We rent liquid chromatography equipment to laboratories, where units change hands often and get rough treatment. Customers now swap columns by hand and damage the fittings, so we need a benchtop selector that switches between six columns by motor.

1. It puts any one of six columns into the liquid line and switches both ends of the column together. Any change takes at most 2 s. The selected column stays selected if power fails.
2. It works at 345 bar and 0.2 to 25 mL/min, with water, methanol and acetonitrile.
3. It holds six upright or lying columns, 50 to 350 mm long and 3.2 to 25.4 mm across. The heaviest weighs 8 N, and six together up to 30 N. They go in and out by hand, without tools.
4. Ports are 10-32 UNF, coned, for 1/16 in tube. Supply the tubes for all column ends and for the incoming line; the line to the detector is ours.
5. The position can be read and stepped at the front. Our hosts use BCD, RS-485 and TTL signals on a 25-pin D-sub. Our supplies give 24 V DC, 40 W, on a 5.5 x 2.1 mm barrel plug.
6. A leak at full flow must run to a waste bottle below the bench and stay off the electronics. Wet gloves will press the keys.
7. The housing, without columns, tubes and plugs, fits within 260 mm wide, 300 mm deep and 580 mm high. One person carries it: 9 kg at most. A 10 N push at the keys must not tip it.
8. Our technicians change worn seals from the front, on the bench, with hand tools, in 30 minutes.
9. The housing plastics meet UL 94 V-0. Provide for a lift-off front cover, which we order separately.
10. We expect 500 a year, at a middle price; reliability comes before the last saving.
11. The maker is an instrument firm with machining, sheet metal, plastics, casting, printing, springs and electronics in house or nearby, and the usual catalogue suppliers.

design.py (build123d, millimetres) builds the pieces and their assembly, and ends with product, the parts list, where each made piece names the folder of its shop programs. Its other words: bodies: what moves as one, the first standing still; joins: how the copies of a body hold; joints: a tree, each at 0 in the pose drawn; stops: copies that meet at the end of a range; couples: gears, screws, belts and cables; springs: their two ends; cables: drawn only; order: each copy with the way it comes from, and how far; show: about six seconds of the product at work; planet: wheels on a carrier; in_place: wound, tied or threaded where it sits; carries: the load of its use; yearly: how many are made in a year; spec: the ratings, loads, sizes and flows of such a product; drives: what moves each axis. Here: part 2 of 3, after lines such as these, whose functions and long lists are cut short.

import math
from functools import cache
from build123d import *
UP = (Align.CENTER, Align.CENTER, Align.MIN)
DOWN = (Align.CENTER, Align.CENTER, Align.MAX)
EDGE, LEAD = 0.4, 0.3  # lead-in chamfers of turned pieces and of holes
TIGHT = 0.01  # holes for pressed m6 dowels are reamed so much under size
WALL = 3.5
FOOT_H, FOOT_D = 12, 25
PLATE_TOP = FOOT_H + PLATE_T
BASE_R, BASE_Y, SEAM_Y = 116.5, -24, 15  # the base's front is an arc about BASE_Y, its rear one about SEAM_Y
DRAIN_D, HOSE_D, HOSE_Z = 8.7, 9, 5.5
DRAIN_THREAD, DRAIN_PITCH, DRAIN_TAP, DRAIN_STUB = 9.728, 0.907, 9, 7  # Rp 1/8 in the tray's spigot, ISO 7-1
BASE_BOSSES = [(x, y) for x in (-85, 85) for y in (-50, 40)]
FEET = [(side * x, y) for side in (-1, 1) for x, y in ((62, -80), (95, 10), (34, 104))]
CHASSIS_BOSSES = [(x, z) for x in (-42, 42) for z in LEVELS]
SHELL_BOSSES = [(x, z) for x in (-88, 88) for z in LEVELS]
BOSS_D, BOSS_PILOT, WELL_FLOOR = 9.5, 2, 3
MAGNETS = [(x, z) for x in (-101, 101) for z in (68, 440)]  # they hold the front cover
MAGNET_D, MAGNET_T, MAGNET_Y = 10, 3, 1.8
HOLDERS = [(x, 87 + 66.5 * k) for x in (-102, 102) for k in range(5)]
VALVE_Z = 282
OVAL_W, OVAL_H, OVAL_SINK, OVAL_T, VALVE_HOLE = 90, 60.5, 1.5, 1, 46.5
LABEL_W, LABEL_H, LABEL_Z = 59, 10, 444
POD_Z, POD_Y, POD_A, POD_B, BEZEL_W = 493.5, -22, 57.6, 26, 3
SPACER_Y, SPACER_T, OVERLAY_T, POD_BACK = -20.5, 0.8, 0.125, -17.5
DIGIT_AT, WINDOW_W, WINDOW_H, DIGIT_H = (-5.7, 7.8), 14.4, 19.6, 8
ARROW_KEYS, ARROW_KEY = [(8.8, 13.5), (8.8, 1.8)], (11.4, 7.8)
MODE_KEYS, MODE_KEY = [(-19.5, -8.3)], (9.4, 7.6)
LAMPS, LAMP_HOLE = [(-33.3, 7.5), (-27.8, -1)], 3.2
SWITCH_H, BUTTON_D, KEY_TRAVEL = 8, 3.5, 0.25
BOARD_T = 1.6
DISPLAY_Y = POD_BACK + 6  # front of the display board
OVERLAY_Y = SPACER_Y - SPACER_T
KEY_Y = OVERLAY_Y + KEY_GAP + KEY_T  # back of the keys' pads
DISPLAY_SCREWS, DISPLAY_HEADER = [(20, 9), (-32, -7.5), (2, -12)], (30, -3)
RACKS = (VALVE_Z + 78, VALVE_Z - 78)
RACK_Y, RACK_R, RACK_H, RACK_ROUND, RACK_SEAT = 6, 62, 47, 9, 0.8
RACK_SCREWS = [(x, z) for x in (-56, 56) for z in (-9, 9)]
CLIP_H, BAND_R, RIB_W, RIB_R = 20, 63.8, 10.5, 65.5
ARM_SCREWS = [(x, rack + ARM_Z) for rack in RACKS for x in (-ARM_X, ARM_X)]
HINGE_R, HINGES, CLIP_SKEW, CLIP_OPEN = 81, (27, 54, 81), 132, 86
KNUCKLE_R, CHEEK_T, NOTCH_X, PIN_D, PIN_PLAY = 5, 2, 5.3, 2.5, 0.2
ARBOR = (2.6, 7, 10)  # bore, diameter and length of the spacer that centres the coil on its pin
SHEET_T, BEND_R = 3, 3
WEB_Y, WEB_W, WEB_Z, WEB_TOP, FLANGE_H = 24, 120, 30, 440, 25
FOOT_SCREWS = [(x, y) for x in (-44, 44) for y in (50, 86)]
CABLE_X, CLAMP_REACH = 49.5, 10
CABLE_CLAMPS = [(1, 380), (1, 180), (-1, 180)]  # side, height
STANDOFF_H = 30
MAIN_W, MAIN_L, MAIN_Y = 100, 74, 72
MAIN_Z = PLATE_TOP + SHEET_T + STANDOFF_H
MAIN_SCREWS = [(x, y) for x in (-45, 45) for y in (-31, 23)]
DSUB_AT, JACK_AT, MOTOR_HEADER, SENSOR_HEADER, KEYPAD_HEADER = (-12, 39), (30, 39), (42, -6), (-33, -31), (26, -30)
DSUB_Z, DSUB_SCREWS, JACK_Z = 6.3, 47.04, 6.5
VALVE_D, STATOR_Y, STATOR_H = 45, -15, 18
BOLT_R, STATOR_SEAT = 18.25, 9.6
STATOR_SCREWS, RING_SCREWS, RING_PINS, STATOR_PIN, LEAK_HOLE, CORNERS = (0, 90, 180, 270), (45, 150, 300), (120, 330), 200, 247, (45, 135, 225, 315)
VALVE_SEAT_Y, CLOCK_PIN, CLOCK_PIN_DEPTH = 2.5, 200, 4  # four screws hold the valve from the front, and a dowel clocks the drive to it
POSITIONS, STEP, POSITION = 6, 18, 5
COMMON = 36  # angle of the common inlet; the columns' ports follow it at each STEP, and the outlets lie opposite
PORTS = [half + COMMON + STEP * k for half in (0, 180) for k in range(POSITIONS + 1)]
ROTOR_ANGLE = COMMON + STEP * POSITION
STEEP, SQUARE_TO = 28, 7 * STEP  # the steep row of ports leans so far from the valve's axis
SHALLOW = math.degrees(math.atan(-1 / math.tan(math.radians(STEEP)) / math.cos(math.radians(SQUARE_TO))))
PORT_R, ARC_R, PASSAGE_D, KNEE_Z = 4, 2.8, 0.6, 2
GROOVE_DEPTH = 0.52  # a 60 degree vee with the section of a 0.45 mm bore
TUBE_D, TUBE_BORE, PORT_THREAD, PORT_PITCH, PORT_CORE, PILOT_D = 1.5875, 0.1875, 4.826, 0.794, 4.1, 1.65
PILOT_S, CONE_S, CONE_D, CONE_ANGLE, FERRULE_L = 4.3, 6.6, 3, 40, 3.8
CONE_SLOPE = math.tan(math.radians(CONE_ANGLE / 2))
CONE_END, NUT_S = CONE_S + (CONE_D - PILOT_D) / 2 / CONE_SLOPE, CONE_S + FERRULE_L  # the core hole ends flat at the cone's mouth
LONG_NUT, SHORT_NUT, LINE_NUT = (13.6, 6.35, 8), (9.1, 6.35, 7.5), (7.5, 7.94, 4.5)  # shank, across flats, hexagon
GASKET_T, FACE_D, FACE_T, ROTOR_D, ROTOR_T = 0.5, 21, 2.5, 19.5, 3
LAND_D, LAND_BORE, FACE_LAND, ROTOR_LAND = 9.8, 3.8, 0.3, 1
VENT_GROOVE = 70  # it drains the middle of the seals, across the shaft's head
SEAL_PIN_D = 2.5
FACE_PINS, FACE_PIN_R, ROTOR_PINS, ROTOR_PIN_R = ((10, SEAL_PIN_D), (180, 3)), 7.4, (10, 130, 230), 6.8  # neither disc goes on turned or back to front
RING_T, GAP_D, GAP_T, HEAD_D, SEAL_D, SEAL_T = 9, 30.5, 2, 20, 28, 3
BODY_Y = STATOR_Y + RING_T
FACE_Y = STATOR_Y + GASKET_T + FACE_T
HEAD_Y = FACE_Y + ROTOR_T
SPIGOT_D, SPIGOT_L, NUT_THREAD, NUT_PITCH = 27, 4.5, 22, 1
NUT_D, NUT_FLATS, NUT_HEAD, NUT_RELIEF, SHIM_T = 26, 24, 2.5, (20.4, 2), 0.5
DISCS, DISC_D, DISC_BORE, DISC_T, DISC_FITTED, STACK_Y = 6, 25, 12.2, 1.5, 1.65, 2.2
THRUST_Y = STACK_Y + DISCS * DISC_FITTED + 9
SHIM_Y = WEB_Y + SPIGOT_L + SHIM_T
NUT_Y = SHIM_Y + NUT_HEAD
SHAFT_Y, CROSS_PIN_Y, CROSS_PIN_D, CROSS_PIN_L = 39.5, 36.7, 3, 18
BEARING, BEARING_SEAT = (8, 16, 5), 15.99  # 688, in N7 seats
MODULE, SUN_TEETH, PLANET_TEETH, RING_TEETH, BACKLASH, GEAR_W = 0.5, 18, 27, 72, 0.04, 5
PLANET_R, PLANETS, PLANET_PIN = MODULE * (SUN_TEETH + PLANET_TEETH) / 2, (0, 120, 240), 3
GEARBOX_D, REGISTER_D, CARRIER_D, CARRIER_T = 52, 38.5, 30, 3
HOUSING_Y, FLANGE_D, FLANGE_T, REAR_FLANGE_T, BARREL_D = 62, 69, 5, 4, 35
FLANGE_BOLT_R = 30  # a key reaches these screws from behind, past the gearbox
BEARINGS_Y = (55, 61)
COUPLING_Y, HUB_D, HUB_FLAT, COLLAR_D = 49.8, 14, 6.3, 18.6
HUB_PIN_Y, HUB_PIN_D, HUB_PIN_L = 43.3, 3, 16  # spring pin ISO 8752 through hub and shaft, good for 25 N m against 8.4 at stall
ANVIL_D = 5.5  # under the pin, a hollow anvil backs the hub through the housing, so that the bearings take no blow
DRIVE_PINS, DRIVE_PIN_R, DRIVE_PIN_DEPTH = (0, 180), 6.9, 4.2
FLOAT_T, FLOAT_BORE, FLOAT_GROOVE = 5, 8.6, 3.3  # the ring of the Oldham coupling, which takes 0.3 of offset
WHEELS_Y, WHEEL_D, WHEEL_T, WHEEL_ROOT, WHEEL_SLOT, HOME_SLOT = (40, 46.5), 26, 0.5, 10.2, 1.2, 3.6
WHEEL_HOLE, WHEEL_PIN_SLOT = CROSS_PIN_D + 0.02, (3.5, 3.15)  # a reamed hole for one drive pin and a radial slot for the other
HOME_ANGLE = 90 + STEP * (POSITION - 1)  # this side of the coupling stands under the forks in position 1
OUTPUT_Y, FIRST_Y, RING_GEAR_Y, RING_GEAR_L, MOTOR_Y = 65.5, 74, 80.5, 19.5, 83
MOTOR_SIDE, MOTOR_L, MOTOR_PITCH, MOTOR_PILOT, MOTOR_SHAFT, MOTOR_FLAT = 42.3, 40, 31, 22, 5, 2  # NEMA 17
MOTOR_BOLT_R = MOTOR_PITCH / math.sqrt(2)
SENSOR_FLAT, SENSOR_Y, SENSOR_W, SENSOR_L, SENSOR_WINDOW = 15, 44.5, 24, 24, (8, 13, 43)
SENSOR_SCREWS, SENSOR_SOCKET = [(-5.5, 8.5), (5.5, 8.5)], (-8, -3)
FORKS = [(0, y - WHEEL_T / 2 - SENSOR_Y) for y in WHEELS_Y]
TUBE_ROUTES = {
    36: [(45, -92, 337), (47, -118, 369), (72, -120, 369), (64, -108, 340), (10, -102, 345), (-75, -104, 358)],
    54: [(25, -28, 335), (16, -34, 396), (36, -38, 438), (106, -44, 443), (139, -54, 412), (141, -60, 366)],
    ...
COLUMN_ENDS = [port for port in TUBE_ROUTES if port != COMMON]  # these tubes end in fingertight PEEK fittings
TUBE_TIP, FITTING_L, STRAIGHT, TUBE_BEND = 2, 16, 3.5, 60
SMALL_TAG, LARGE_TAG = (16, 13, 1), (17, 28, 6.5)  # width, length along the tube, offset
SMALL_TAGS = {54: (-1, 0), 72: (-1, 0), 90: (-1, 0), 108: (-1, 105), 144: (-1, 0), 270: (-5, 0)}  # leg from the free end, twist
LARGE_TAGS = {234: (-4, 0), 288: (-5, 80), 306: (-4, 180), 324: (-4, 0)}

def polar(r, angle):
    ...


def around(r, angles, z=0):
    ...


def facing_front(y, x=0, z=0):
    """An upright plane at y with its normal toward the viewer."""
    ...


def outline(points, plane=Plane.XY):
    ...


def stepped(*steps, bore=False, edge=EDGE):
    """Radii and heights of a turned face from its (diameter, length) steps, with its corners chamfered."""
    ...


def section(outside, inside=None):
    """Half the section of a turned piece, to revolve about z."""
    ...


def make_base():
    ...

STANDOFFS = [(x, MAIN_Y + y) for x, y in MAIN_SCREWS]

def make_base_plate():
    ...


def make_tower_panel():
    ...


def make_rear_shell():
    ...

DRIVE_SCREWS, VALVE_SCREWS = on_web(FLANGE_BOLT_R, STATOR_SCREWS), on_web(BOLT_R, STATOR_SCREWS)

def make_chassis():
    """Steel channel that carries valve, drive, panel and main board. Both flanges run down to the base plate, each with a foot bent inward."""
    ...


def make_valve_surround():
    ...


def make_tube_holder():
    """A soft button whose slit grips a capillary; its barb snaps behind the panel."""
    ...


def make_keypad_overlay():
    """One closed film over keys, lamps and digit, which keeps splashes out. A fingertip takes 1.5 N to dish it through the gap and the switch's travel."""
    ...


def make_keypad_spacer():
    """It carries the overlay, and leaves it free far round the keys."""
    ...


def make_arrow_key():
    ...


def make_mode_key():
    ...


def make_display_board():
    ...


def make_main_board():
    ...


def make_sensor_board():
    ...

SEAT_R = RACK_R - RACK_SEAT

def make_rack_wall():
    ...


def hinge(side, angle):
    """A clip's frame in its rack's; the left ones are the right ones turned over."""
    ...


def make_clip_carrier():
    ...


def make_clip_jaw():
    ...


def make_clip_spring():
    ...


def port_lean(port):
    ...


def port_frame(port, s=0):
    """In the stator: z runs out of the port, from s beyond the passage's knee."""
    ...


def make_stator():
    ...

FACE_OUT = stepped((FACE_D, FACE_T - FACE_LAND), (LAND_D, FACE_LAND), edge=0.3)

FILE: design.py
ROTOR_OUT = stepped((ROTOR_D, ROTOR_T - ROTOR_LAND), edge=0.3) + [(LAND_D / 2, ROTOR_T - ROTOR_LAND), (LAND_D / 2, ROTOR_T)]
FACE_GROOVES = [(COMMON + half, STEP * (POSITIONS - 1)) for half in (0, 180)]  # angle of the radial groove, sweep of its arc
ROTOR_GROOVES = [(ROTOR_ANGLE + half, -30) for half in (0, 180)]


def vee(r, z, way):
    """Section of a groove at r in the face at z. way: +1 if it sinks upward."""
    half, over = 1.2 * GROOVE_DEPTH * math.tan(math.radians(30)), z - 0.2 * way * GROOVE_DEPTH
    return [(r - half, over), (r + half, over), (r, z + way * GROOVE_DEPTH)]


def groove(angle, sweep, z, way):
    """A flow groove: inward from the port circle, then along the arc circle."""
    with BuildPart() as part:
        revolve(outline(vee(ARC_R, z, way), Plane.XZ), Axis.Z, sweep)
        extrude(outline(vee(0, z, way), Plane.YZ.offset(ARC_R - 0.1)), PORT_R - ARC_R + 0.2, dir=(1, 0, 0))
    return Rot(0, 0, angle) * part.part


def groove_path(angle, sweep):
    """A groove's middle line: start, end, centre and sense of its straight and of its arc."""
    knee = polar(ARC_R, angle)
    return [(polar(PORT_R, angle), knee, None, None), (knee, polar(ARC_R, angle + sweep), (0, 0), sweep > 0)]


def face_holes():
    with BuildSketch() as sketch:
        Circle(LAND_BORE / 2)
        with Locations(*around(PORT_R, PORTS)):
            Circle(PASSAGE_D / 2)
        for angle, d in FACE_PINS:
            with Locations(polar(FACE_PIN_R, angle)):
                Circle(d / 2 + 0.01)
    return sketch.sketch


def make_face_gasket():
    with BuildPart() as part:
        Cylinder(FACE_D / 2 - 0.5, GASKET_T, align=UP)
        extrude(face_holes(), GASKET_T, mode=Mode.SUBTRACT)
    return part.part


def make_stator_face():
    """The hard, lapped half of the sliding seal."""
    with BuildPart() as part:
        revolve(section(FACE_OUT), Axis.Z)
        extrude(face_holes(), FACE_T, mode=Mode.SUBTRACT)
        add([groove(angle, sweep, 0, 1) for angle, sweep in FACE_GROOVES], mode=Mode.SUBTRACT)
    return part.part


def make_rotor_seal():
    """The soft half, which beds in on the stator face."""
    with BuildPart() as part:
        revolve(section(ROTOR_OUT), Axis.Z)
        Cylinder(LAND_BORE / 2, ROTOR_T, align=UP, mode=Mode.SUBTRACT)
        with Locations(*around(ROTOR_PIN_R, ROTOR_PINS)):
            Cylinder(SEAL_PIN_D / 2 + 0.01, ROTOR_T, align=UP, mode=Mode.SUBTRACT)
        add([groove(angle, sweep, ROTOR_T, -1) for angle, sweep in ROTOR_GROOVES], mode=Mode.SUBTRACT)
    return part.part


RING_OUT, RING_IN = stepped((VALVE_D, RING_T)), stepped((GAP_D, GAP_T), (FACE_D + 0.06, RING_T - GAP_T), bore=True, edge=0.3)
RING_SINK, LEAK_Z = 3.3, 5.5


def make_stator_ring():
    with BuildPart() as part:
        revolve(section(RING_OUT, RING_IN), Axis.Z)
        with Locations(*around(BOLT_R, STATOR_SCREWS, RING_T)):
            CounterSinkHole(2, 2 + LEAD, counter_sink_angle=90)  # M4
        with Locations(*around(BOLT_R, RING_SCREWS, RING_T)):
            CounterBoreHole(1.7, 3, RING_SINK)
        with Locations(*around(BOLT_R, (*RING_PINS, STATOR_PIN), RING_T)):
            CounterSinkHole((3 - TIGHT) / 2, 1.5 + LEAD, counter_sink_angle=90)
        with Locations(Rot(0, 0, LEAK_HOLE) * Pos(VALVE_D / 2, 0, LEAK_Z) * Rot(0, 90, 0)):
            Hole(1, VALVE_D / 2)  # a leak drips out before the panel, into the tray
    return part.part


GAP_OUT, GAP_IN = stepped((GAP_D - 0.06, GAP_T), edge=0.3), stepped((HEAD_D + 0.1, GAP_T), bore=True, edge=0.3)


def make_gap_ring():
    """The plain bearing of the shaft's head."""
    with BuildPart() as part:
        revolve(section(GAP_OUT, GAP_IN), Axis.Z)
    return part.part


BODY_L, BODY_THREAD_L, BODY_TAP = WEB_Y + SPIGOT_L - BODY_Y, 6, 8
BODY_OUT = stepped((SPIGOT_D - 0.03, SPIGOT_L), (VALVE_D, BODY_L - SPIGOT_L))
BODY_IN = stepped((NUT_THREAD, BODY_THREAD_L), (26.6, BODY_L - BODY_THREAD_L - SEAL_T), (SEAL_D, SEAL_T), bore=True, edge=0.3)


def make_valve_body():
    with BuildPart() as part:
        revolve(section(BODY_OUT, BODY_IN), Axis.Z)
        with Locations(*around(BOLT_R, RING_SCREWS, BODY_L)):
            CounterSinkHole(1.5, 1.5 + LEAD, BODY_TAP, 90)  # M3
        with Locations(*around(BOLT_R, RING_PINS, BODY_L)):
            CounterSinkHole(1.525, 1.5 + LEAD, 3.5, 90)
        with Locations(*around(BOLT_R, STATOR_SCREWS, BODY_L)):  # with the stator off, a key reaches these screws through the ring
            CounterBoreHole(1.7, 3, VALVE_SEAT_Y - BODY_Y)
        with Locations(*around(BOLT_R, [CLOCK_PIN], SPIGOT_L)):
            Cylinder((3 - TIGHT) / 2, CLOCK_PIN_DEPTH, align=UP, mode=Mode.SUBTRACT)
            Cone(1.5 + LEAD, 1.5 - LEAD, 2 * LEAD, align=UP, mode=Mode.SUBTRACT)
    return part.part


SHAFT_L = SHAFT_Y - HEAD_Y
# The shaft slides in both bearings as the springs are set. With the stator off, it comes forward until they are slack, short of the isolation seal.
SHAFT_OUT = stepped((BEARING[0] - 0.02, SHAFT_Y - THRUST_Y + 0.5), (11.96, THRUST_Y - 0.5 - STACK_Y), (DISC_D, 2.5), (HEAD_D, STACK_Y - 2.5 - HEAD_Y))


def make_valve_shaft():
    with BuildPart() as part:
        revolve(section(SHAFT_OUT), Axis.Z)
        with Locations(*around(ROTOR_PIN_R, ROTOR_PINS, SHAFT_L)):
            CounterSinkHole((SEAL_PIN_D - TIGHT) / 2, SEAL_PIN_D / 2 + LEAD, 3.6, 90)
        with Locations((0, 0, SHAFT_Y - CROSS_PIN_Y)):
            Cylinder((CROSS_PIN_D - TIGHT) / 2, HEAD_D, rotation=(90, 0, 0), mode=Mode.SUBTRACT)
        extrude(Rot(0, 0, VENT_GROOVE) * outline(vee(0, SHAFT_L, -1), Plane.YZ), HEAD_D, dir=(*polar(1, VENT_GROOVE), 0), mode=Mode.SUBTRACT)
    return part.part


NUT_L = NUT_Y - THRUST_Y
NUT_THREAD_Z = NUT_HEAD + SHIM_T + NUT_RELIEF[1]
NUT_OUT = stepped((NUT_D, NUT_HEAD), (NUT_THREAD, NUT_L - NUT_HEAD), edge=0.3)
NUT_IN = stepped((14.4, NUT_L - BEARING[2] - 0.1), (BEARING_SEAT, BEARING[2] + 0.1), bore=True, edge=0.3)


def make_adjusting_nut():
    """It is drawn up hard against its shim, which locks it and fixes the spring load."""
    with BuildPart() as part:
        revolve(section(NUT_OUT, NUT_IN), Axis.Z)  # M22 x 1
        with Locations((0, 0, NUT_THREAD_Z)):
            add(make_sleeve(NUT_RELIEF[0], NUT_D, NUT_RELIEF[1], DOWN), mode=Mode.SUBTRACT)
        with BuildSketch():
            Circle(NUT_THREAD)
            RegularPolygon(NUT_FLATS / 2, 6, major_radius=False, mode=Mode.SUBTRACT)
        extrude(amount=NUT_HEAD, mode=Mode.SUBTRACT)
    return part.part


def make_nut_shim():
    """Its thickness is picked in steps of 0.05, or 60 N, after the spring stack has been measured at 2850 N."""
    with BuildPart() as part:
        with BuildSketch():
            Circle(NUT_D / 2)
            Circle(NUT_THREAD / 2 + 0.1, mode=Mode.SUBTRACT)
        extrude(amount=SHIM_T)
    return part.part


# ---------------------------------------------------------------- drive

COUPLING_L = COUPLING_Y - WHEELS_Y[0]
HUB_L = COUPLING_Y - WHEELS_Y[1] + WHEEL_T
COUPLING_OUT = stepped((10.4, 0.5), (HUB_D, HUB_L - 0.5), (COLLAR_D, COUPLING_L - HUB_L), edge=0.3)
COUPLING_IN = stepped((BEARING[0] + 0.03, COUPLING_L), bore=True, edge=0.3)
FLOAT_OUT, FLOAT_IN = stepped((COLLAR_D, FLOAT_T), edge=0.3), stepped((FLOAT_BORE, FLOAT_T), bore=True, edge=0.3)


def make_coupling():
    """The driving hub, pinned to the output shaft; its two dowels turn the coupling ring and clock the position wheel."""
    with BuildPart() as part:
        revolve(section(COUPLING_OUT, COUPLING_IN), Axis.Z)
        with Locations(*around(DRIVE_PIN_R, DRIVE_PINS, COUPLING_L)):
            CounterSinkHole((CROSS_PIN_D - TIGHT) / 2, CROSS_PIN_D / 2 + LEAD, DRIVE_PIN_DEPTH, 90)
        with Locations(Rot(0, 0, HOME_ANGLE) * Pos(HUB_FLAT, 0, 0)):  # the flat that keys the home wheel
            Box(HUB_D, HUB_D, HUB_L, align=(Align.MIN, Align.CENTER, Align.MIN), mode=Mode.SUBTRACT)
        with Locations((0, 0, COUPLING_Y - HUB_PIN_Y)):
            Cylinder(HUB_PIN_D / 2, COLLAR_D + 1, rotation=(90, 0, 0), mode=Mode.SUBTRACT)
    return part.part


def make_coupling_ring():
    """It slides one way on the valve shaft's cross pin, and the other way on the hub's pins."""
    with BuildPart() as part:
        revolve(section(FLOAT_OUT, FLOAT_IN), Axis.Z)
        Box(COLLAR_D + 1, CROSS_PIN_D + 0.04, FLOAT_GROOVE, align=UP, mode=Mode.SUBTRACT)
        with Locations((0, 0, FLOAT_T / 2)):
            Cylinder(CROSS_PIN_D / 2 + 0.02, COLLAR_D + 1, rotation=(90, 0, 0), mode=Mode.SUBTRACT)
    return part.part


def make_position_wheel():
    """A notch stands under the fork in each position. Notched all round, it fits its pins any way; it is bonded before its offset is taught."""
    with BuildPart() as part:
        with BuildSketch():
            Circle(WHEEL_D / 2)
            Circle(FLOAT_BORE / 2, mode=Mode.SUBTRACT)
            with PolarLocations(WHEEL_ROOT, 360 // STEP, HOME_ANGLE):
                Rectangle(WHEEL_D, WHEEL_SLOT, align=(Align.MIN, Align.CENTER), mode=Mode.SUBTRACT)
            with Locations(polar(DRIVE_PIN_R, DRIVE_PINS[0])):
                Circle(WHEEL_HOLE / 2, mode=Mode.SUBTRACT)
            with Locations(polar(DRIVE_PIN_R, DRIVE_PINS[1])):
                SlotOverall(*WHEEL_PIN_SLOT, rotation=DRIVE_PINS[1], mode=Mode.SUBTRACT)
        extrude(amount=WHEEL_T)
    return part.part


def make_home_wheel():
    """Its wide notch only tells which notch of the position wheel is the first, so its play sets no angle."""
    with BuildPart() as part:
        with BuildSketch() as hole:
            Circle(HUB_D / 2 + 0.1)
            with Locations(Rot(0, 0, HOME_ANGLE) * Pos(HUB_FLAT + 0.1, 0)):
                Rectangle(HUB_D, HUB_D, align=(Align.MIN, Align.CENTER), mode=Mode.SUBTRACT)
        with BuildSketch() as disc:
            Circle(WHEEL_D / 2)
            add(hole.sketch, mode=Mode.SUBTRACT)
            with Locations(Rot(0, 0, HOME_ANGLE) * Pos(WHEEL_ROOT, 0)):
                Rectangle(WHEEL_D, HOME_SLOT, align=(Align.MIN, Align.CENTER), mode=Mode.SUBTRACT)
        extrude(disc.sketch, WHEEL_T)
    return part.part


HOUSING_L = HOUSING_Y - WEB_Y - SHEET_T
BARREL_L = HOUSING_L - 1 - REAR_FLANGE_T - FLANGE_T
HOUSING_OUT = stepped((REGISTER_D - 0.04, 1), (GEARBOX_D, REAR_FLANGE_T), (BARREL_D, BARREL_L), (FLANGE_D, FLANGE_T), edge=0.3)
HOUSING_IN = stepped((32, 1), (BEARING_SEAT, BEARING[2]), (13.5, 1), (BEARING_SEAT, BEARING[2]), (SPIGOT_D, HOUSING_L - 2 - 2 * BEARING[2]), bore=True, edge=0.3)
ACCESS_D, SENSOR_TAP, TIP_ROOM = 6.5, 5.2, (4, 1.5)


def make_drive_housing():
    top = Plane(origin=(0, SENSOR_FLAT, HOUSING_Y - SENSOR_Y), x_dir=(1, 0, 0), z_dir=(0, 1, 0))
    with BuildPart() as part:
        revolve(section(HOUSING_OUT, HOUSING_IN), Axis.Z)
        with Locations(*around(FLANGE_BOLT_R, STATOR_SCREWS, HOUSING_L)):
            Hole(1.7, FLANGE_T)
        with Locations(*around(BOLT_R, STATOR_SCREWS, HOUSING_L)):
            Hole(TIP_ROOM[0] / 2, TIP_ROOM[1])  # for the tips of the valve's screws
        with Locations(*around(BOLT_R, [CLOCK_PIN], HOUSING_L)):
            CounterSinkHole(1.525, 1.5 + LEAD, 3.5, 90)
        with Locations(*around(MOTOR_BOLT_R, CORNERS, HOUSING_L)):
            Hole(ACCESS_D / 2, FLANGE_T)  # the key reaches the motor screws through these
            Hole(1.7)
        with Locations(top):
            Box(BARREL_D, BARREL_L, BARREL_D, align=UP, mode=Mode.SUBTRACT)
            with Locations(*SENSOR_SCREWS):
                Hole(1, SENSOR_TAP)  # M2
        with BuildSketch(top):
            with Locations((0, SENSOR_WINDOW[2] - SENSOR_Y)):
                RectangleRounded(*SENSOR_WINDOW[:2], 1.6)
        extrude(amount=-4, mode=Mode.SUBTRACT)
        with Locations(Location((0, -BARREL_D / 2, HOUSING_Y - HUB_PIN_Y), (90, 0, 0))):
            Hole(ANVIL_D / 2, BARREL_D / 2)
    return part.part


def flank(teeth, root, tip, thin):
    """Radii and half angles along an involute tooth, from root to tip."""
    pitch = MODULE * teeth / 2
    base = pitch * math.cos(math.radians(20))
    involute = lambda r: math.sqrt((r / base) ** 2 - 1) - math.acos(base / r)
    half = lambda r: math.degrees((math.pi * MODULE / 2 - thin) / (2 * pitch) + involute(pitch) - involute(max(r, base)))
    low = max(pitch - root * MODULE, base)
    radii = [pitch - root * MODULE] * (low > pitch - root * MODULE) + [low + (pitch + tip * MODULE - low) * f for f in (0, 0.5, 1)]
    return [(r, half(r)) for r in radii]


def gear_face(teeth):
    side = flank(teeth, 1.25, 1, BACKLASH)
    with BuildSketch() as sketch:
        with BuildLine():
            for k in range(teeth):
                rise, fall = ([polar(r, 360 * k / teeth + way * a) for r, a in side] for way in (-1, 1))
                ThreePointArc(*rise[-3:])
                Line(rise[-1], fall[-1])
                ThreePointArc(*fall[-3:])
                following = [polar(r, 360 * (k + 1) / teeth - a) for r, a in side]
                Polyline(*fall[:-2][::-1], *following[:-2])
        make_face()
    return sketch.sketch


def ring_teeth():
    side = flank(RING_TEETH, 1, 1.25, -BACKLASH)
    tooth = [(r, -a) for r, a in side] + side[::-1]
    return [polar(r, 360 * k / RING_TEETH + a) for k in range(RING_TEETH) for r, a in tooth]


SUN_BORE, SUN_FLAT = MOTOR_SHAFT + 0.03, MOTOR_FLAT + 0.02  # the flat drives; retaining compound fills the play
SUN_OUT = stepped((MODULE * (SUN_TEETH + 2), GEAR_W), edge=0.2)
PLANET_OUT, PLANET_IN = stepped((MODULE * (PLANET_TEETH + 2), GEAR_W), edge=0.2), stepped((PLANET_PIN + 0.04, GEAR_W), bore=True, edge=0.3)


def make_sun_gear():
    with BuildPart() as part:
        extrude(gear_face(SUN_TEETH), GEAR_W)
        revolve(section(SUN_OUT), Axis.Z, mode=Mode.INTERSECT)
        with BuildSketch():
            Circle(SUN_BORE / 2)
            with Locations((0, SUN_FLAT)):
                Rectangle(SUN_BORE, SUN_BORE, align=(Align.CENTER, Align.MIN), mode=Mode.SUBTRACT)
        extrude(amount=GEAR_W, mode=Mode.SUBTRACT)
    return part.part


def make_planet_gear():
    with BuildPart() as part:
        extrude(gear_face(PLANET_TEETH), GEAR_W)
        revolve(section(PLANET_OUT, PLANET_IN), Axis.Z, mode=Mode.INTERSECT)
    return part.part


RING_GEAR_OUT = stepped((GEARBOX_D, RING_GEAR_L))
RING_GEAR_IN = stepped((REGISTER_D, 1.2), (MODULE * (RING_TEETH - 2) - 0.2, RING_GEAR_L - 2.4), (REGISTER_D, 1.2), bore=True, edge=0.3)


def make_ring_gear():
    with BuildPart() as part:
        revolve(section(RING_GEAR_OUT, RING_GEAR_IN), Axis.Z)
        extrude(outline(ring_teeth()), RING_GEAR_L, mode=Mode.SUBTRACT)
        with Locations(*around(MOTOR_BOLT_R, CORNERS, RING_GEAR_L)):
            Hole(1.7)
    return part.part


OUTPUT_L = 25.5
OUTPUT_OUT = stepped((CARRIER_D, CARRIER_T), (10.4, OUTPUT_Y - CARRIER_T - BEARINGS_Y[1]), (BEARING[0], OUTPUT_L - OUTPUT_Y + BEARINGS_Y[1]), edge=0.3)
OUTPUT_IN = stepped((6, 4), (0, OUTPUT_L - 4), bore=True, edge=0.3)
FIRST_OUT = stepped((CARRIER_D, CARRIER_T), (7, 0.4), (MOTOR_SHAFT, GEAR_W), (2.96, 3.6), edge=0.3)


def planet_carrier(outside, inside=None):
    with BuildPart() as part:
        revolve(section(outside, inside), Axis.Z)
        with Locations(*around(PLANET_R, PLANETS, CARRIER_T)):
            Hole((PLANET_PIN - TIGHT) / 2)
    return part.part


def make_output_carrier():
    with BuildPart() as part:
        add(planet_carrier(OUTPUT_OUT, OUTPUT_IN))
        with Locations((0, 0, OUTPUT_Y - HUB_PIN_Y)):
            Cylinder(HUB_PIN_D / 2, HUB_D, rotation=(90, 0, 0), mode=Mode.SUBTRACT)
    return part.part


def make_first_carrier():
    with BuildPart() as part:
        add(planet_carrier(FIRST_OUT))
        with Locations((0, MOTOR_FLAT, CARRIER_T + 0.4)):
            Box(CARRIER_D, CARRIER_D, CARRIER_D, align=(Align.CENTER, Align.MIN, Align.MIN), mode=Mode.SUBTRACT)
    return part.part


MOTOR_PLATE_OUT = stepped((GEARBOX_D, MOTOR_Y - RING_GEAR_Y), (REGISTER_D - 0.04, 1), edge=0.3)
MOTOR_PLATE_IN = stepped((MOTOR_PILOT + 0.05, 2.2), (11, MOTOR_Y - RING_GEAR_Y - 1.2), bore=True, edge=0.3)


def make_motor_plate():
    with BuildPart() as part:
        revolve(section(MOTOR_PLATE_OUT, MOTOR_PLATE_IN), Axis.Z)
        with Locations(*around(MOTOR_BOLT_R, CORNERS, MOTOR_Y - RING_GEAR_Y)):
            Hole(1.7)
    return part.part


# ---------------------------------------------------------------- capillaries

def on_axis(y, turn=0):
    """A place on the valve's axis, with z toward the viewer."""
    return Location((0, y, VALVE_Z), (90, 0, 0)) * Rot(0, 0, turn)


def in_port(port, s):
    return on_axis(STATOR_Y) * port_frame(port, s)


@cache
def tube_route(port):
    """Corners of a capillary's middle line, and for each bend its angle, radius and the length that it takes from each leg."""
    steep = port_lean(port) == STEEP
    shank, _, hexagon = LONG_NUT if steep else SHORT_NUT
    clear = NUT_S + shank + hexagon + 1
    points = [in_port(port, s).position for s in (PILOT_S, clear + 7)]
    if steep:
        x, z = polar(37, port)
        points.append(Vector(x, STATOR_Y - 36, VALVE_Z + z))
    points += [Vector(*p) for p in TUBE_ROUTES[port]]
    legs = [b - a for a, b in zip(points, points[1:])]
    kept = [clear - PILOT_S] + [STRAIGHT] * (len(legs) - 2) + [FITTING_L + TUBE_TIP]
    for tags, (_, length, _) in ((SMALL_TAGS, SMALL_TAG), (LARGE_TAGS, LARGE_TAG)):
        if port in tags:
            kept[tags[port][0]] += length + 1
    free = [leg.length - k for leg, k in zip(legs, kept)]
    bends = []
    for i in reversed(range(len(legs) - 1)):
        angle = legs[i].get_angle(legs[i + 1])
        slope = math.tan(math.radians(angle / 2))
        radius = min(TUBE_BEND, math.floor(min(free[i] / (2 if i else 1), free[i + 1]) / slope))
        free[i] -= radius * slope
        bends.insert(0, (angle, radius, radius * slope))
    return points, bends


def make_capillary(port):
    points, bends = tube_route(port)
    ways = [(b - a).normalized() for a, b in zip(points, points[1:])]
    with BuildPart() as part:
        with BuildLine() as path:
            start = points[0]
            for corner, before, after, (_, _, taken) in zip(points[1:], ways, ways[1:], bends):
                Line(start, corner - before * taken)
                start = corner + after * taken
                TangentArc(corner - before * taken, start, tangent=before)
            Line(start, points[-1])
        with BuildSketch(Plane(origin=points[0], z_dir=ways[0])):
            Circle(TUBE_D / 2)
            Circle(TUBE_BORE / 2, mode=Mode.SUBTRACT)
        sweep(path=path.line)
    return part.part


def tube_end(port, back):
    """A place on a capillary, so far from its free end, with z pointing up the tube."""
    points, _ = tube_route(port)
    way = (points[-2] - points[-1]).normalized()
    return Plane(origin=points[-1] + way * back, z_dir=way).location


def tag_place(port, leg, twist):
    points, bends = tube_route(port)
    way = (points[leg] - points[leg - 1]).normalized()
    origin = points[leg - 1] + way * (bends[leg][2] + 0.5)
    return Plane(origin=origin, x_dir=way.cross(Vector(0, 1, -0.4)), z_dir=way).location * Rot(0, 0, twist)


# ---------------------------------------------------------------- bought parts

def make_ferrule():
    nose = lambda r: (r, (r - PILOT_D / 2) / CONE_SLOPE)
    with BuildPart() as part:
        revolve(section([nose(1), nose(1.9), (1.9, FERRULE_L)]), Axis.Z)
        Cylinder(TUBE_D / 2, 10, mode=Mode.SUBTRACT)
    return part.part


NUT_NOSE = 1.3


def make_tube_nut(shank, flats, hexagon):
    with BuildPart() as part:
        with BuildSketch(Plane.XY.offset(shank)):
            RegularPolygon(flats / 2, 6, major_radius=False)
        extrude(amount=hexagon)
        revolve(section([(flats / 2, shank), (0.6 * flats, shank + 0.4), (0.6 * flats, shank + hexagon - 0.4), (flats / 2, shank + hexagon)]), Axis.Z, mode=Mode.INTERSECT)
        revolve(section([(1.9, 0), (1.9, NUT_NOSE), (PORT_THREAD / 2, NUT_NOSE), (PORT_THREAD / 2, shank)]), Axis.Z)
        Cylinder(TUBE_D / 2 + 0.03, 50, mode=Mode.SUBTRACT)
    return part.part


def make_line_fitting():
    with BuildPart() as part:
        add(make_ferrule())
        with Locations((0, 0, FERRULE_L)):
            add(make_tube_nut(*LINE_NUT))
    return part.part


def make_fingertight_fitting():
    with BuildPart() as part:
        revolve(section([(1, 0), (1.9, 3.5), (PORT_THREAD / 2, 4), (PORT_THREAD / 2, 10), (5, 10), (6, 11), (6, 15), (5, FITTING_L)]), Axis.Z)
        with Locations((0, 0, 10)), PolarLocations(6.5, 10):
            Cylinder(1.2, 8, align=UP, mode=Mode.SUBTRACT)
        Cylinder(TUBE_D / 2 - 0.007, 50, mode=Mode.SUBTRACT)
    return part.part


def make_tag(width, length, offset):
    with BuildPart() as part:
        with BuildSketch():
            Circle(TUBE_D / 2 + 0.3)
            with Locations((offset, 0)):
                Rectangle(width, 0.4)
            Circle(TUBE_D / 2 + 0.02, mode=Mode.SUBTRACT)
        extrude(amount=length)
    return part.part


def make_cap_screw(d, length):
    head, key = {2.5: (4.5, 2), 3: (5.5, 2.5), 4: (7, 3), 5: (8.5, 4)}[d]
    with BuildPart() as part:
        revolve(section([(0.38 * d, -length), (d / 2, 0.12 * d - length), (d / 2, 0), (head / 2, 0), (head / 2, 0.9 * d), (head / 2 - 0.1 * d, d)]), Axis.Z)
        with BuildSketch(Plane.XY.offset(d)):
            RegularPolygon(key / 2, 6, major_radius=False)
        extrude(amount=-0.55 * d, mode=Mode.SUBTRACT)
    return part.part


def make_pan_screw(d, length, tapping=False):
    head, high = {2: (4, 1.6), 2.2: (4.2, 1.8), 2.9: (5.5, 2.4), 3: (5.6, 2.4), 3.5: (6.6, 2.9), 4: (8, 3.1), 5: (9.5, 3.7)}[d]
    tip = [(0.1 * d, -length), (d / 2, 0.8 * d - length)] if tapping else [(0.38 * d, -length), (d / 2, 0.12 * d - length)]
    with BuildPart() as part:
        revolve(section(tip + [(d / 2, 0), (head / 2, 0), (head / 2, 0.45 * high), (0.42 * head, 0.8 * high), (0.3 * head, high)]), Axis.Z)
        with Locations((0, 0, high)), PolarLocations(0, 2, angular_range=180):
            Box(0.5 * head, 0.2 * d, 0.55 * high, align=DOWN, mode=Mode.SUBTRACT)
    return part.part


def make_spring_pin(d, length):
    """As fitted, with its slot toward -y."""
    wall = 0.2 * d
    with BuildPart() as part:
        Cylinder(d / 2, length)
        chamfer(part.edges().filter_by(GeomType.CIRCLE), wall, wall / 2)
        Cylinder(d / 2 - wall, length, mode=Mode.SUBTRACT)
        with Locations((0, -d / 2, 0)):
            Box(0.12 * d, d, length, mode=Mode.SUBTRACT)
    return part.part


def make_dowel(d, length, edge=None):
    with BuildPart() as part:
        revolve(section(stepped((d, length), edge=edge or 0.1 * d)), Axis.Z)
    return part.part


def make_hinge_pin():
    with BuildPart() as part:
        with Locations((0, 0, -CLIP_H / 2)):
            add(make_dowel(PIN_D - 0.02, CLIP_H))
        with Locations((0, 0, CLIP_H / 2 - 0.25)):
            Cylinder(PIN_D / 2 + 0.04, CHEEK_T - 0.25, align=DOWN)
    return part.part


def make_sleeve(bore, d, length, align=UP):
    with BuildPart() as part:
        Cylinder(d / 2, length, align=align)
        Cylinder(bore / 2, length, align=align, mode=Mode.SUBTRACT)
    return part.part


def make_disc_spring():
    """As fitted: 0.4 of its 0.55 travel is taken up."""
    with BuildPart() as part:
        revolve(section([(DISC_D / 2, 0), (DISC_D / 2, DISC_T)], [(DISC_BORE / 2, DISC_FITTED - DISC_T), (DISC_BORE / 2, DISC_FITTED)]), Axis.Z)
    return part.part


def make_thrust_washer(bore, d, low):
    with BuildPart() as part:
        with Locations((0, 0, low)):
            add(make_sleeve(bore, d, 3.2))
        with Locations((0, 0, 4.5)):
            Torus(9.5, 2.4, mode=Mode.SUBTRACT)
    return part.part


def make_thrust_balls():
    with BuildPart() as part:
        with Locations((0, 0, 4.5)):
            add(make_sleeve(13.5, 24.5, 1.6, Align.CENTER))
            Torus(9.5, 2.38)
    return part.part


def make_isolation_seal():
    with BuildPart() as part:
        add(make_sleeve(HEAD_D - 0.08, SEAL_D + 0.08, SEAL_T))
        add(make_sleeve(HEAD_D + 1.6, SEAL_D - 1.6, SEAL_T - 1), mode=Mode.SUBTRACT)  # its spring lies here, facing the body
    return part.part


def motor_block(top, length):
    with BuildPart() as part:
        with Locations((0, 0, top)):
            Box(MOTOR_SIDE, MOTOR_SIDE, length, align=DOWN)
        chamfer(part.edges().filter_by(Axis.Z), 4.5)
    return part.part


def make_label():
    with BuildPart() as part:
        with BuildSketch():
            RectangleRounded(LABEL_W, LABEL_H, 2.5)
        extrude(amount=1.2)
        fillet(part.edges().group_by(Axis.Z)[-1], 0.9)
    return part.part


def make_motor_caps():
    with BuildPart() as part:
        add([motor_block(0, 8), motor_block(9 - MOTOR_L, 9)])
        Cylinder(MOTOR_PILOT / 2, 2, align=UP)
        with Locations((0, 0, 2)):
            Hole(MOTOR_SHAFT / 2 + 0.05, MOTOR_L)
        with Locations(*around(MOTOR_BOLT_R, CORNERS)):
            Hole(1.5, 4.5)
        with Locations((0, -MOTOR_SIDE / 2, 5 - MOTOR_L)):
            Box(8, 5, 5)  # the lead's grommet
    return part.part


def make_motor_stator():
    with BuildPart() as part:
        add(motor_block(-8, MOTOR_L - 17))
        Cylinder(11.15, 2 * MOTOR_L, mode=Mode.SUBTRACT)
    return part.part


def make_motor_rotor():
    with BuildPart() as part:
        revolve(section([(MOTOR_SHAFT / 2, 3 - MOTOR_L), (MOTOR_SHAFT / 2, 9.5 - MOTOR_L), (11, 9.5 - MOTOR_L), (11, -8.5), (MOTOR_SHAFT / 2, -8.5),
                         (MOTOR_SHAFT / 2, 8.2), (MOTOR_SHAFT / 2 - 0.3, 8.5)]), Axis.Z)
        with Locations((0, MOTOR_FLAT, 3.7)):
            Box(MOTOR_SHAFT, MOTOR_SHAFT, 6, align=(Align.CENTER, Align.MIN, Align.MIN), mode=Mode.SUBTRACT)
    return part.part

def make_foot():
    with BuildPart() as part:
        revolve(section([(9.5, -FOOT_H), (10.7, 1.2 - FOOT_H), (FOOT_D / 2, 0)], [(5.5, -FOOT_H), (5.5, -3.4), (2.65, -3.4), (2.65, 0)]), Axis.Z)
    return part.part


def make_drain_elbow():
    """Its taper thread seals at any angle, so that the hose can point any way."""
    high = PLATE_TOP - HOSE_Z
    with BuildPart() as part:
        revolve(section([(5, -4.5), (5, high - 1.5), (DRAIN_THREAD / 2, high - 1.5), (DRAIN_THREAD / 2, high + DRAIN_STUB - 0.6), (DRAIN_THREAD / 2 - 0.6, high + DRAIN_STUB)]), Axis.Z)
        with Locations(Rot(-90, 0, 0)):
            Cylinder(3.16, 17, align=UP)  # tail for 6 mm hose
            with Locations((0, 0, 17)):
                Cone(3.16, 2.6, 3, align=UP)
            Cylinder(1.9, 20, align=UP, mode=Mode.SUBTRACT)
        with Locations((0, 0, -2.5)):
            Cylinder(2.5, 30, align=UP, mode=Mode.SUBTRACT)
    return part.part


def make_standoff():
    with BuildPart() as part:
        with BuildSketch():
            RegularPolygon(2.75, 6, major_radius=False)
        extrude(amount=STANDOFF_H)
        Cylinder(1.5, 6, align=DOWN)
        with Locations((0, 0, STANDOFF_H)):
            Hole(1.5, 6)
    return part.part


def make_cable_clamp():
    with BuildPart() as part:
        with BuildSketch(Plane.XZ):
            with Locations((0, 3.2)):
                Circle(3.2)
            Rectangle(CLAMP_REACH + 5, 2.4, align=Align.MIN)
            with Locations((0, 3.2)):
                Circle(2, mode=Mode.SUBTRACT)
        extrude(amount=5, both=True)
        with Locations((CLAMP_REACH, 0, 2.4)):
            Hole(1.7)
    return part.part


def make_switch_body():
    with BuildPart() as part:
        Box(6, 6, 3.5, align=UP)
        with Locations((0, 0, 3.5)):
            Hole(BUTTON_D / 2 + 0.05, 0.8 + KEY_TRAVEL)
    return part.part


def make_switch_button():
    with BuildPart() as part:
        with Locations((0, 0, SWITCH_H)):
            Cylinder(BUTTON_D / 2, SWITCH_H - 2.7, align=DOWN)
    return part.part


def make_lamp():
    with BuildPart() as part:
        Box(3, 0.5, 4, align=DOWN)
        revolve(section([(1.9, 0), (1.9, 1), (1.5, 1), (1.5, 3.7)]), Axis.Z)
        with Locations((0, 0, 3.66)):
            Sphere(1.49)
    return part.part


def make_lit_segments():
    """Segments a, f, g, c and d."""
    with BuildPart() as part:
        with BuildSketch(Plane.XY.offset(DIGIT_H - 0.4)):
            with Locations((1.2, 6.5), (0.6, 0), (0, -6.5)):
                Rectangle(7.4, 1.2)
            with Locations((-2.2, 3.25), (3.4, -3.25)):
                Rectangle(1.2, 6.5, rotation=-5)
        extrude(amount=0.4)
    return part.part


def make_digit():
    with BuildPart() as part:
        Box(12.7, 19, DIGIT_H, align=UP)
        Box(10.7, 19, 1, align=UP, mode=Mode.SUBTRACT)
        add(make_lit_segments(), mode=Mode.SUBTRACT)
    return part.part


def make_fork_sensor():
    with BuildPart() as part:
        Box(4.2, 5, 5.2, align=UP)
        with Locations((0, 0, 1.5)):
            Box(5, 2, 5, align=UP, mode=Mode.SUBTRACT)
    return part.part


def plug_section(length, width, tight=0):
    """A plug's outline with its key."""
    with BuildSketch() as sketch:
        Rectangle(length - 1.8 + tight, width - 1.8 + tight)
        with Locations((0, width / 2 - 0.7)):
            Rectangle(0.25 * length, 1.4)
    return sketch.sketch


def make_header(length, width, height):
    with BuildPart() as part:
        Box(length, width, height, align=UP)
        extrude(Pos(0, 0, 1.5) * plug_section(length, width), height, mode=Mode.SUBTRACT)
    return part.part


def make_plug(length, width, height):
    with BuildPart() as part:
        extrude(Pos(0, 0, 1.5) * plug_section(length, width, 0.04), height - 1.5)
        with Locations((0, 0, height)):
            Box(length - 1, width - 1, 3, align=UP)
    return part.part


XH, GH, IDC = (12.4, 5.8, 7), (8.3, 4.3, 4.1), (20.3, 8.9, 9)  # length, width, height of the headers


def make_dsub_socket():
    """25-pin D-sub, IEC 60807-3, with its jack screws; the flange's face lies on y = 0."""
    with BuildPart() as part:
        Box(53.1, 12.4, 12.55, align=(Align.CENTER, Align.MAX, Align.MIN))
        with BuildSketch(Plane(origin=(0, 0, DSUB_Z), x_dir=(-1, 0, 0), z_dir=(0, 1, 0))) as shell:
            Trapezoid(39.1, 7.9, 80, rotation=180)
            fillet(shell.vertices(), 2.5)
            with GridLocations(DSUB_SCREWS, 1, 2, 1):
                RegularPolygon(2.4, 6, major_radius=False)
                Circle(1.42, mode=Mode.SUBTRACT)
            for count, row in ((13, 1.42), (12, -1.42)):
                with Locations((0, row)), GridLocations(2.77, 1, count, 1):
                    Circle(0.55, mode=Mode.SUBTRACT)
        extrude(amount=6)
    return part.part


def make_power_jack():
    """For a 5.5 x 2.1 barrel plug; its mouth lies on y = 0."""
    with BuildPart() as part:
        Box(9, 14.5, 11, align=(Align.CENTER, Align.MAX, Align.MIN))
        with Locations(facing_front(0, 0, JACK_Z)):
            add(make_sleeve(2, 6.4, 9.5), mode=Mode.SUBTRACT)
    return part.part


# ---------------------------------------------------------------- places

def head_front(x, y, z):
    return Location((x, y, z), (90, 0, 0))


def head_back(x, y, z):
    return Location((x, y, z), (-90, 0, 0))


def head_down(x, y, z):
    return Location((x, y, z), (180, 0, 0))


def on_circle(y, r, angles):
    return [on_axis(y, a) * Pos(r, 0, 0) for a in angles]


def on_pod(y, places):
    return [head_front(x, y, POD_Z + z) for x, z in places]


RACK_PLACES = [Pos(0, RACK_Y, z) for z in RACKS]
CLIPS = [rack * hinge(side, angle) for rack in RACK_PLACES for side in (-1, 1) for angle in HINGES]
KEYS = ARROW_KEYS + MODE_KEYS
MAIN_TOP = Pos(0, MAIN_Y, MAIN_Z + BOARD_T)
SENSOR_PLACE = Pos(0, SENSOR_Y, VALVE_Z + SENSOR_FLAT)
MOTOR_PLUGS = [MAIN_TOP * Location(MOTOR_HEADER, 90)]
SENSOR_PLUGS = [MAIN_TOP * Location(SENSOR_HEADER), SENSOR_PLACE * Pos(0, 0, BOARD_T) * Location(SENSOR_SOCKET, 90)]
KEYPAD_PLUGS = [MAIN_TOP * Location(KEYPAD_HEADER), head_back(DISPLAY_HEADER[0], DISPLAY_Y + BOARD_T, POD_Z + DISPLAY_HEADER[1])]
STEEP_PORTS = [port for port in TUBE_ROUTES if port_lean(port) == STEEP]
SHALLOW_PORTS = [port for port in TUBE_ROUTES if port_lean(port) == SHALLOW]
HOSE_Y, HOSE_L = BASE_Y + 6, 220  # it runs on for 1.5 m, over the bench's edge to a waste bottle; only its start is drawn
STATOR_PLACE = on_axis(STATOR_Y)
STACK = [on_axis(STACK_Y + DISC_FITTED * (DISCS - k - k % 2)) * Rot(180 * (k % 2), 0, 0) for k in range(DISCS)]
RADIALS = [on_axis(y) for y in (THRUST_Y + BEARING[2] + 0.1, *BEARINGS_Y)]
GEARS_Y = [y + GEAR_W + 0.1 for y in (OUTPUT_Y, FIRST_Y)]
PLANET_PLACES = [place for y in GEARS_Y for place in on_circle(y, PLANET_R, PLANETS)]
CLAMP_PLACES = [Plane((side * CABLE_X, WEB_Y + SHEET_T, z), (-side, 0, 0), (0, 1, 0)).location for side, z in CABLE_CLAMPS]
TUBE_NAMES = {port: "Common inlet tube" if port == COMMON else f"{'Inlet' if port < 180 else 'Outlet'} tube {(port % 180 - COMMON) // STEP}" for port in TUBE_ROUTES}

if __name__ == "__main__":
    foot, holder, wall, carrier, jaw, spring = make_foot(), make_tube_holder(), make_rack_wall(), make_clip_carrier(), make_clip_jaw(), make_clip_spring()
    sun, planet, disc, ferrule, arrow = make_sun_gear(), make_planet_gear(), make_disc_spring(), make_ferrule(), make_arrow_key()
    long_nut, short_nut, fitting = make_tube_nut(*LONG_NUT), make_tube_nut(*SHORT_NUT), make_fingertight_fitting()
    assembly = Compound(children=[
        Pos(0, 0, FOOT_H) * make_base_plate(),  # Base plate-1
        Location() * make_base(),  # Base-1
        *[head_down(x, y, FOOT_H) * make_pan_screw(3.5, 16, True) for x, y in BASE_BOSSES],  # Base screw
        *[Pos(x, y, FOOT_H) * foot for x, y in FEET],  # Foot
        *[head_down(x, y, FOOT_H - 3.4) * make_pan_screw(5, 8) for x, y in FEET],  # Foot screw
        Pos(0, BASE_Y, HOSE_Z) * make_drain_elbow(),  # Drain elbow-1
        head_back(0, HOSE_Y, HOSE_Z) * make_sleeve(6, HOSE_D, HOSE_L),  # Drain hose-1
        Location() * make_chassis(),  # Chassis-1
        *[Pos(x, y, PLATE_TOP + SHEET_T) * make_cap_screw(5, 8) for x, y in FOOT_SCREWS],  # Chassis screw
        Location() * make_tower_panel(),  # Tower panel-1
        Location() * make_rear_shell(),  # Rear shell-1
        *[head_back(x, y, z) * make_sleeve(4, 5, 8, DOWN) for y, bosses in ((WEB_Y, CHASSIS_BOSSES), (SEAM_Y + BOSS_PILOT, SHELL_BOSSES)) for x, z in bosses],  # Panel insert
        *[head_back(x, y, z) * make_pan_screw(4, 10) for y, bosses in ((WEB_Y + SHEET_T, CHASSIS_BOSSES), (SEAM_Y + BOSS_PILOT + WELL_FLOOR, SHELL_BOSSES)) for x, z in bosses],  # Panel screw
        *[head_back(x, MAGNET_Y, z) * make_dowel(MAGNET_D, MAGNET_T, 0.15) for x, z in MAGNETS],  # Magnet
        *[head_front(x, 0, z) * holder for x, z in HOLDERS],  # Tube holder
        on_axis(OVAL_SINK) * make_valve_surround(),  # Valve surround-1
        head_front(0, 0, LABEL_Z) * make_label(),  # Label-1
        head_front(0, SPACER_Y, POD_Z) * make_keypad_spacer(),  # Keypad spacer-1
        head_front(0, OVERLAY_Y, POD_Z) * make_keypad_overlay(),  # Keypad overlay-1
        *[place * arrow for place in on_pod(KEY_Y, ARROW_KEYS)],  # Arrow key
        on_pod(KEY_Y, MODE_KEYS)[0] * make_mode_key(),  # Mode key-1
        head_front(0, DISPLAY_Y + BOARD_T, POD_Z) * make_display_board(),  # Display board-1
        *[head_back(x, DISPLAY_Y + BOARD_T, POD_Z + z) * make_pan_screw(2.2, 6.5, True) for x, z in DISPLAY_SCREWS],  # Display screw
        *[place * make_switch_body() for place in on_pod(DISPLAY_Y, KEYS)],  # Key switch
        *[place * make_switch_button() for place in on_pod(DISPLAY_Y, KEYS)],  # Key switch button
        *[place * make_lamp() for place in on_pod(DISPLAY_Y - 4, LAMPS)],  # Mode lamp
        on_pod(DISPLAY_Y, [DIGIT_AT])[0] * make_digit(),  # Digit-1
        on_pod(DISPLAY_Y, [DIGIT_AT])[0] * make_lit_segments(),  # Digit segments-1
        *[place * wall for place in RACK_PLACES],  # Rack wall
        *[head_back(x, 0.3, rack + z) * make_pan_screw(2.9, 9.5, True) for rack in RACKS for x, z in RACK_SCREWS],  # Rack screw
        *[head_front(0, RACK_Y - SEAT_R, z) * make_sleeve(2.5, 3.5, 4, DOWN) for z in RACKS],  # Rack insert
        *[place * carrier for place in RACK_PLACES],  # Clip carrier
        *[head_front(0, RACK_Y - RIB_R + 2.5, z) * make_cap_screw(2.5, 6) for z in RACKS],  # Carrier screw
        *[head_back(x, WALL, z) * make_pan_screw(2.9, 13, True) for x, z in ARM_SCREWS],  # Arm screw
        *[place * jaw for place in CLIPS],  # Clip jaw
        *[place * spring for place in CLIPS],  # Clip spring
        *[place * make_sleeve(*ARBOR, Align.CENTER) for place in CLIPS],  # Spring arbor
        *[Pos(place.position) * make_hinge_pin() for place in CLIPS],  # Clip pin
        STATOR_PLACE * make_stator(),  # Stator-1
        *[place * make_cap_screw(4, 16) for place in on_circle(STATOR_Y - STATOR_SEAT, BOLT_R, STATOR_SCREWS)],  # Stator screw
        on_axis(STATOR_Y + GASKET_T) * make_face_gasket(),  # Face gasket-1
        on_axis(FACE_Y) * make_stator_face(),  # Stator face-1
        on_circle(FACE_Y - 0.5, FACE_PIN_R, [FACE_PINS[1][0]])[0] * make_dowel(FACE_PINS[1][1], 6),  # Thick face pin-1
        *[place * make_dowel(SEAL_PIN_D, 6) for place in on_circle(FACE_Y - 0.5, FACE_PIN_R, [FACE_PINS[0][0]]) + on_circle(HEAD_Y + 3.6, ROTOR_PIN_R, ROTOR_PINS)],  # Seal pin
        on_axis(HEAD_Y) * make_rotor_seal(),  # Rotor seal-1
        on_axis(BODY_Y) * make_stator_ring(),  # Stator ring-1
        *[place * make_cap_screw(3, 12) for place in on_circle(STATOR_Y + RING_SINK, BOLT_R, RING_SCREWS)],  # Ring screw
        *[place * make_dowel(3, 6) for place in on_circle(BODY_Y + 2.5, BOLT_R, RING_PINS) + on_circle(STATOR_Y + 3.5, BOLT_R, [STATOR_PIN])],  # Ring pin
        on_axis(BODY_Y) * make_gap_ring(),  # Gap ring-1
        on_axis(BODY_Y + SEAL_T) * make_isolation_seal(),  # Isolation seal-1
        on_axis(WEB_Y + SPIGOT_L) * make_valve_body(),  # Valve body-1
        *[head_front(x, VALVE_SEAT_Y, z) * make_cap_screw(3, 25) for x, z in VALVE_SCREWS],  # Valve screw
        on_circle(WEB_Y - CLOCK_PIN_DEPTH + 10, BOLT_R, [CLOCK_PIN])[0] * make_dowel(3, 10),  # Clock pin-1
        on_axis(SHAFT_Y) * make_valve_shaft(),  # Valve shaft-1
        *[place * disc for place in STACK],  # Disc spring
        on_axis(THRUST_Y) * make_thrust_washer(12, 26, 5.8),  # Thrust shaft washer-1
        on_axis(THRUST_Y) * make_thrust_balls(),  # Thrust balls-1
        on_axis(THRUST_Y) * make_thrust_washer(13, 26, 0),  # Thrust housing washer-1
        on_axis(NUT_Y) * make_adjusting_nut(),  # Adjusting nut-1
        on_axis(SHIM_Y) * make_nut_shim(),  # Nut shim-1
        *[place * make_sleeve(10.7, *BEARING[1:]) for place in RADIALS],  # Bearing outer ring
        *[place * make_sleeve(BEARING[0], 10.6, BEARING[2]) for place in RADIALS],  # Bearing inner ring
        Pos(0, CROSS_PIN_Y, VALVE_Z - CROSS_PIN_L / 2) * make_dowel(CROSS_PIN_D, CROSS_PIN_L),  # Cross pin-1
        on_axis(CROSS_PIN_Y + FLOAT_T / 2) * make_coupling_ring(),  # Coupling ring-1
        *[place * make_dowel(CROSS_PIN_D, 8) for place in on_circle(WHEELS_Y[0] + DRIVE_PIN_DEPTH, DRIVE_PIN_R, DRIVE_PINS)],  # Drive pin
        on_axis(COUPLING_Y) * make_coupling(),  # Coupling-1
        Location((0, HUB_PIN_Y, VALVE_Z), (0, 0, 90)) * make_spring_pin(HUB_PIN_D, HUB_PIN_L),  # Hub pin-1
        on_axis(WHEELS_Y[0]) * make_position_wheel(),  # Position wheel-1
        on_axis(WHEELS_Y[1]) * make_home_wheel(),  # Home wheel-1
        on_axis(HOUSING_Y) * make_drive_housing(),  # Drive housing-1
        *[head_back(x, WEB_Y + SHEET_T + FLANGE_T, z) * make_cap_screw(3, 8) for x, z in DRIVE_SCREWS],  # Drive screw
        on_axis(OUTPUT_Y) * make_output_carrier(),  # Output carrier-1
        on_axis(OUTPUT_Y) * make_sleeve(3, 6, 4),  # Pilot bush-1
        on_axis(FIRST_Y) * make_first_carrier(),  # First carrier-1
        *[place * make_dowel(PLANET_PIN, 8) for y in (OUTPUT_Y, FIRST_Y) for place in on_circle(y + GEAR_W, PLANET_R, PLANETS)],  # Planet pin
        *[place * planet for place in PLANET_PLACES],  # Planet gear
        *[on_axis(y) * sun for y in (GEARS_Y[0], GEARS_Y[1] + 0.2)],  # Sun gear
        on_axis(RING_GEAR_Y) * make_ring_gear(),  # Ring gear-1
        on_axis(MOTOR_Y) * make_motor_plate(),  # Motor plate-1
        on_axis(MOTOR_Y) * make_motor_caps(),  # Motor caps-1
        on_axis(MOTOR_Y) * make_motor_stator(),  # Motor stator-1
        on_axis(MOTOR_Y) * make_motor_rotor(),  # Motor rotor-1
        *[place * make_cap_screw(3, 30) for place in on_circle(HOUSING_Y - 1 - REAR_FLANGE_T, MOTOR_BOLT_R, CORNERS)],  # Motor screw
        SENSOR_PLACE * make_sensor_board(),  # Sensor board-1
        *[SENSOR_PLACE * head_down(x, y, 0) * make_fork_sensor() for x, y in FORKS],  # Fork sensor
        *[SENSOR_PLACE * Pos(x, y, BOARD_T) * make_pan_screw(2, 5) for x, y in SENSOR_SCREWS],  # Sensor screw
        *[Pos(x, y, PLATE_TOP + SHEET_T) * make_standoff() for x, y in STANDOFFS],  # Standoff
        Pos(0, MAIN_Y, MAIN_Z) * make_main_board(),  # Main board-1
        *[MAIN_TOP * Pos(x, y) * make_pan_screw(3, 6) for x, y in MAIN_SCREWS],  # Board screw
        MAIN_TOP * Pos(*DSUB_AT) * make_dsub_socket(),  # Signal socket-1
        MAIN_TOP * Pos(*JACK_AT) * make_power_jack(),  # Power jack-1
        MOTOR_PLUGS[0] * make_header(*XH),  # Motor header-1
        MOTOR_PLUGS[0] * make_plug(*XH),  # Motor plug-1
        *[place * make_header(*GH) for place in SENSOR_PLUGS],  # Sensor header
        *[place * make_plug(*GH) for place in SENSOR_PLUGS],  # Sensor plug
        *[place * make_header(*IDC) for place in KEYPAD_PLUGS],  # Keypad header
        *[place * make_plug(*IDC) for place in KEYPAD_PLUGS],  # Keypad plug
        *[place * make_cable_clamp() for place in CLAMP_PLACES],  # Cable clamp
        *[place * Pos(CLAMP_REACH, 0, 2.4) * make_pan_screw(3, 6) for place in CLAMP_PLACES],  # Clamp screw
        Location() * make_capillary(36),  # Common inlet tube-1
        Location() * make_capillary(54),  # Inlet tube 1-1
        Location() * make_capillary(72),  # Inlet tube 2-1
        Location() * make_capillary(90),  # Inlet tube 3-1
        Location() * make_capillary(108),  # Inlet tube 4-1
        Location() * make_capillary(126),  # Inlet tube 5-1
        Location() * make_capillary(144),  # Inlet tube 6-1
        Location() * make_capillary(234),  # Outlet tube 1-1
        Location() * make_capillary(252),  # Outlet tube 2-1
        Location() * make_capillary(270),  # Outlet tube 3-1
        Location() * make_capillary(288),  # Outlet tube 4-1
        Location() * make_capillary(306),  # Outlet tube 5-1
        Location() * make_capillary(324),  # Outlet tube 6-1
        *[in_port(port, CONE_S) * ferrule for port in TUBE_ROUTES],  # Ferrule
        *[in_port(port, NUT_S) * long_nut for port in STEEP_PORTS],  # Long nut
        *[in_port(port, NUT_S) * short_nut for port in SHALLOW_PORTS],  # Short nut
        tube_end(COMMON, TUBE_TIP) * make_line_fitting(),  # Line fitting-1
        *[tube_end(port, TUBE_TIP) * fitting for port in COLUMN_ENDS],  # Fingertight fitting
        *[tag_place(port, *where) * make_tag(*SMALL_TAG) for port, where in SMALL_TAGS.items()],  # Small tag
        *[tag_place(port, *where) * make_tag(*LARGE_TAG) for port, where in LARGE_TAGS.items()],  # Large tag
    ])


# ---------------------------------------------------------------- product

def copies(name, last, first=1):
    return [f"{name}-{k}" for k in range(first, last + 1)]


def xyz(vector):
    return [round(v, 4) for v in vector]


def at(place, point=(0, 0, 0)):
    return xyz((place * Pos(point)).position)


def along(place, direction=(0, 0, 1)):
    return xyz((place * Pos(direction)).position - place.position)


def made(folder, material, finish, **more):
    return {"folder": folder, "material": material, "finish": finish, **more}


def bought(name, material, finish, grams, **more):
    return {"bought": name, "material": material, "finish": finish, "grams": grams, **more}


def thread(d, pitch, start, end, male=False):
    return {"male": male, "d": d, "pitch": pitch, "from": xyz(start), "to": xyz(end)}


def tube_nut(name, sizes, grams):
    return bought(name, "stainless steel 316", "stainless steel", grams, threads=[thread(PORT_THREAD, PORT_PITCH, (0, 0, sizes[0]), (0, 0, NUT_NOSE), True)])


def put(names, direction=None, travel=20):
    step = {"put": [names] if isinstance(names, str) else names}
    return {**step, "from": xyz(direction), "travel": travel} if direction else step


def on_valve_axis(name, on, moves, y, **more):
    return {"name": name, "type": "hinge", "on": on, "moves": moves, "at": [0, y, VALVE_Z], "axis": FRONT, **more}
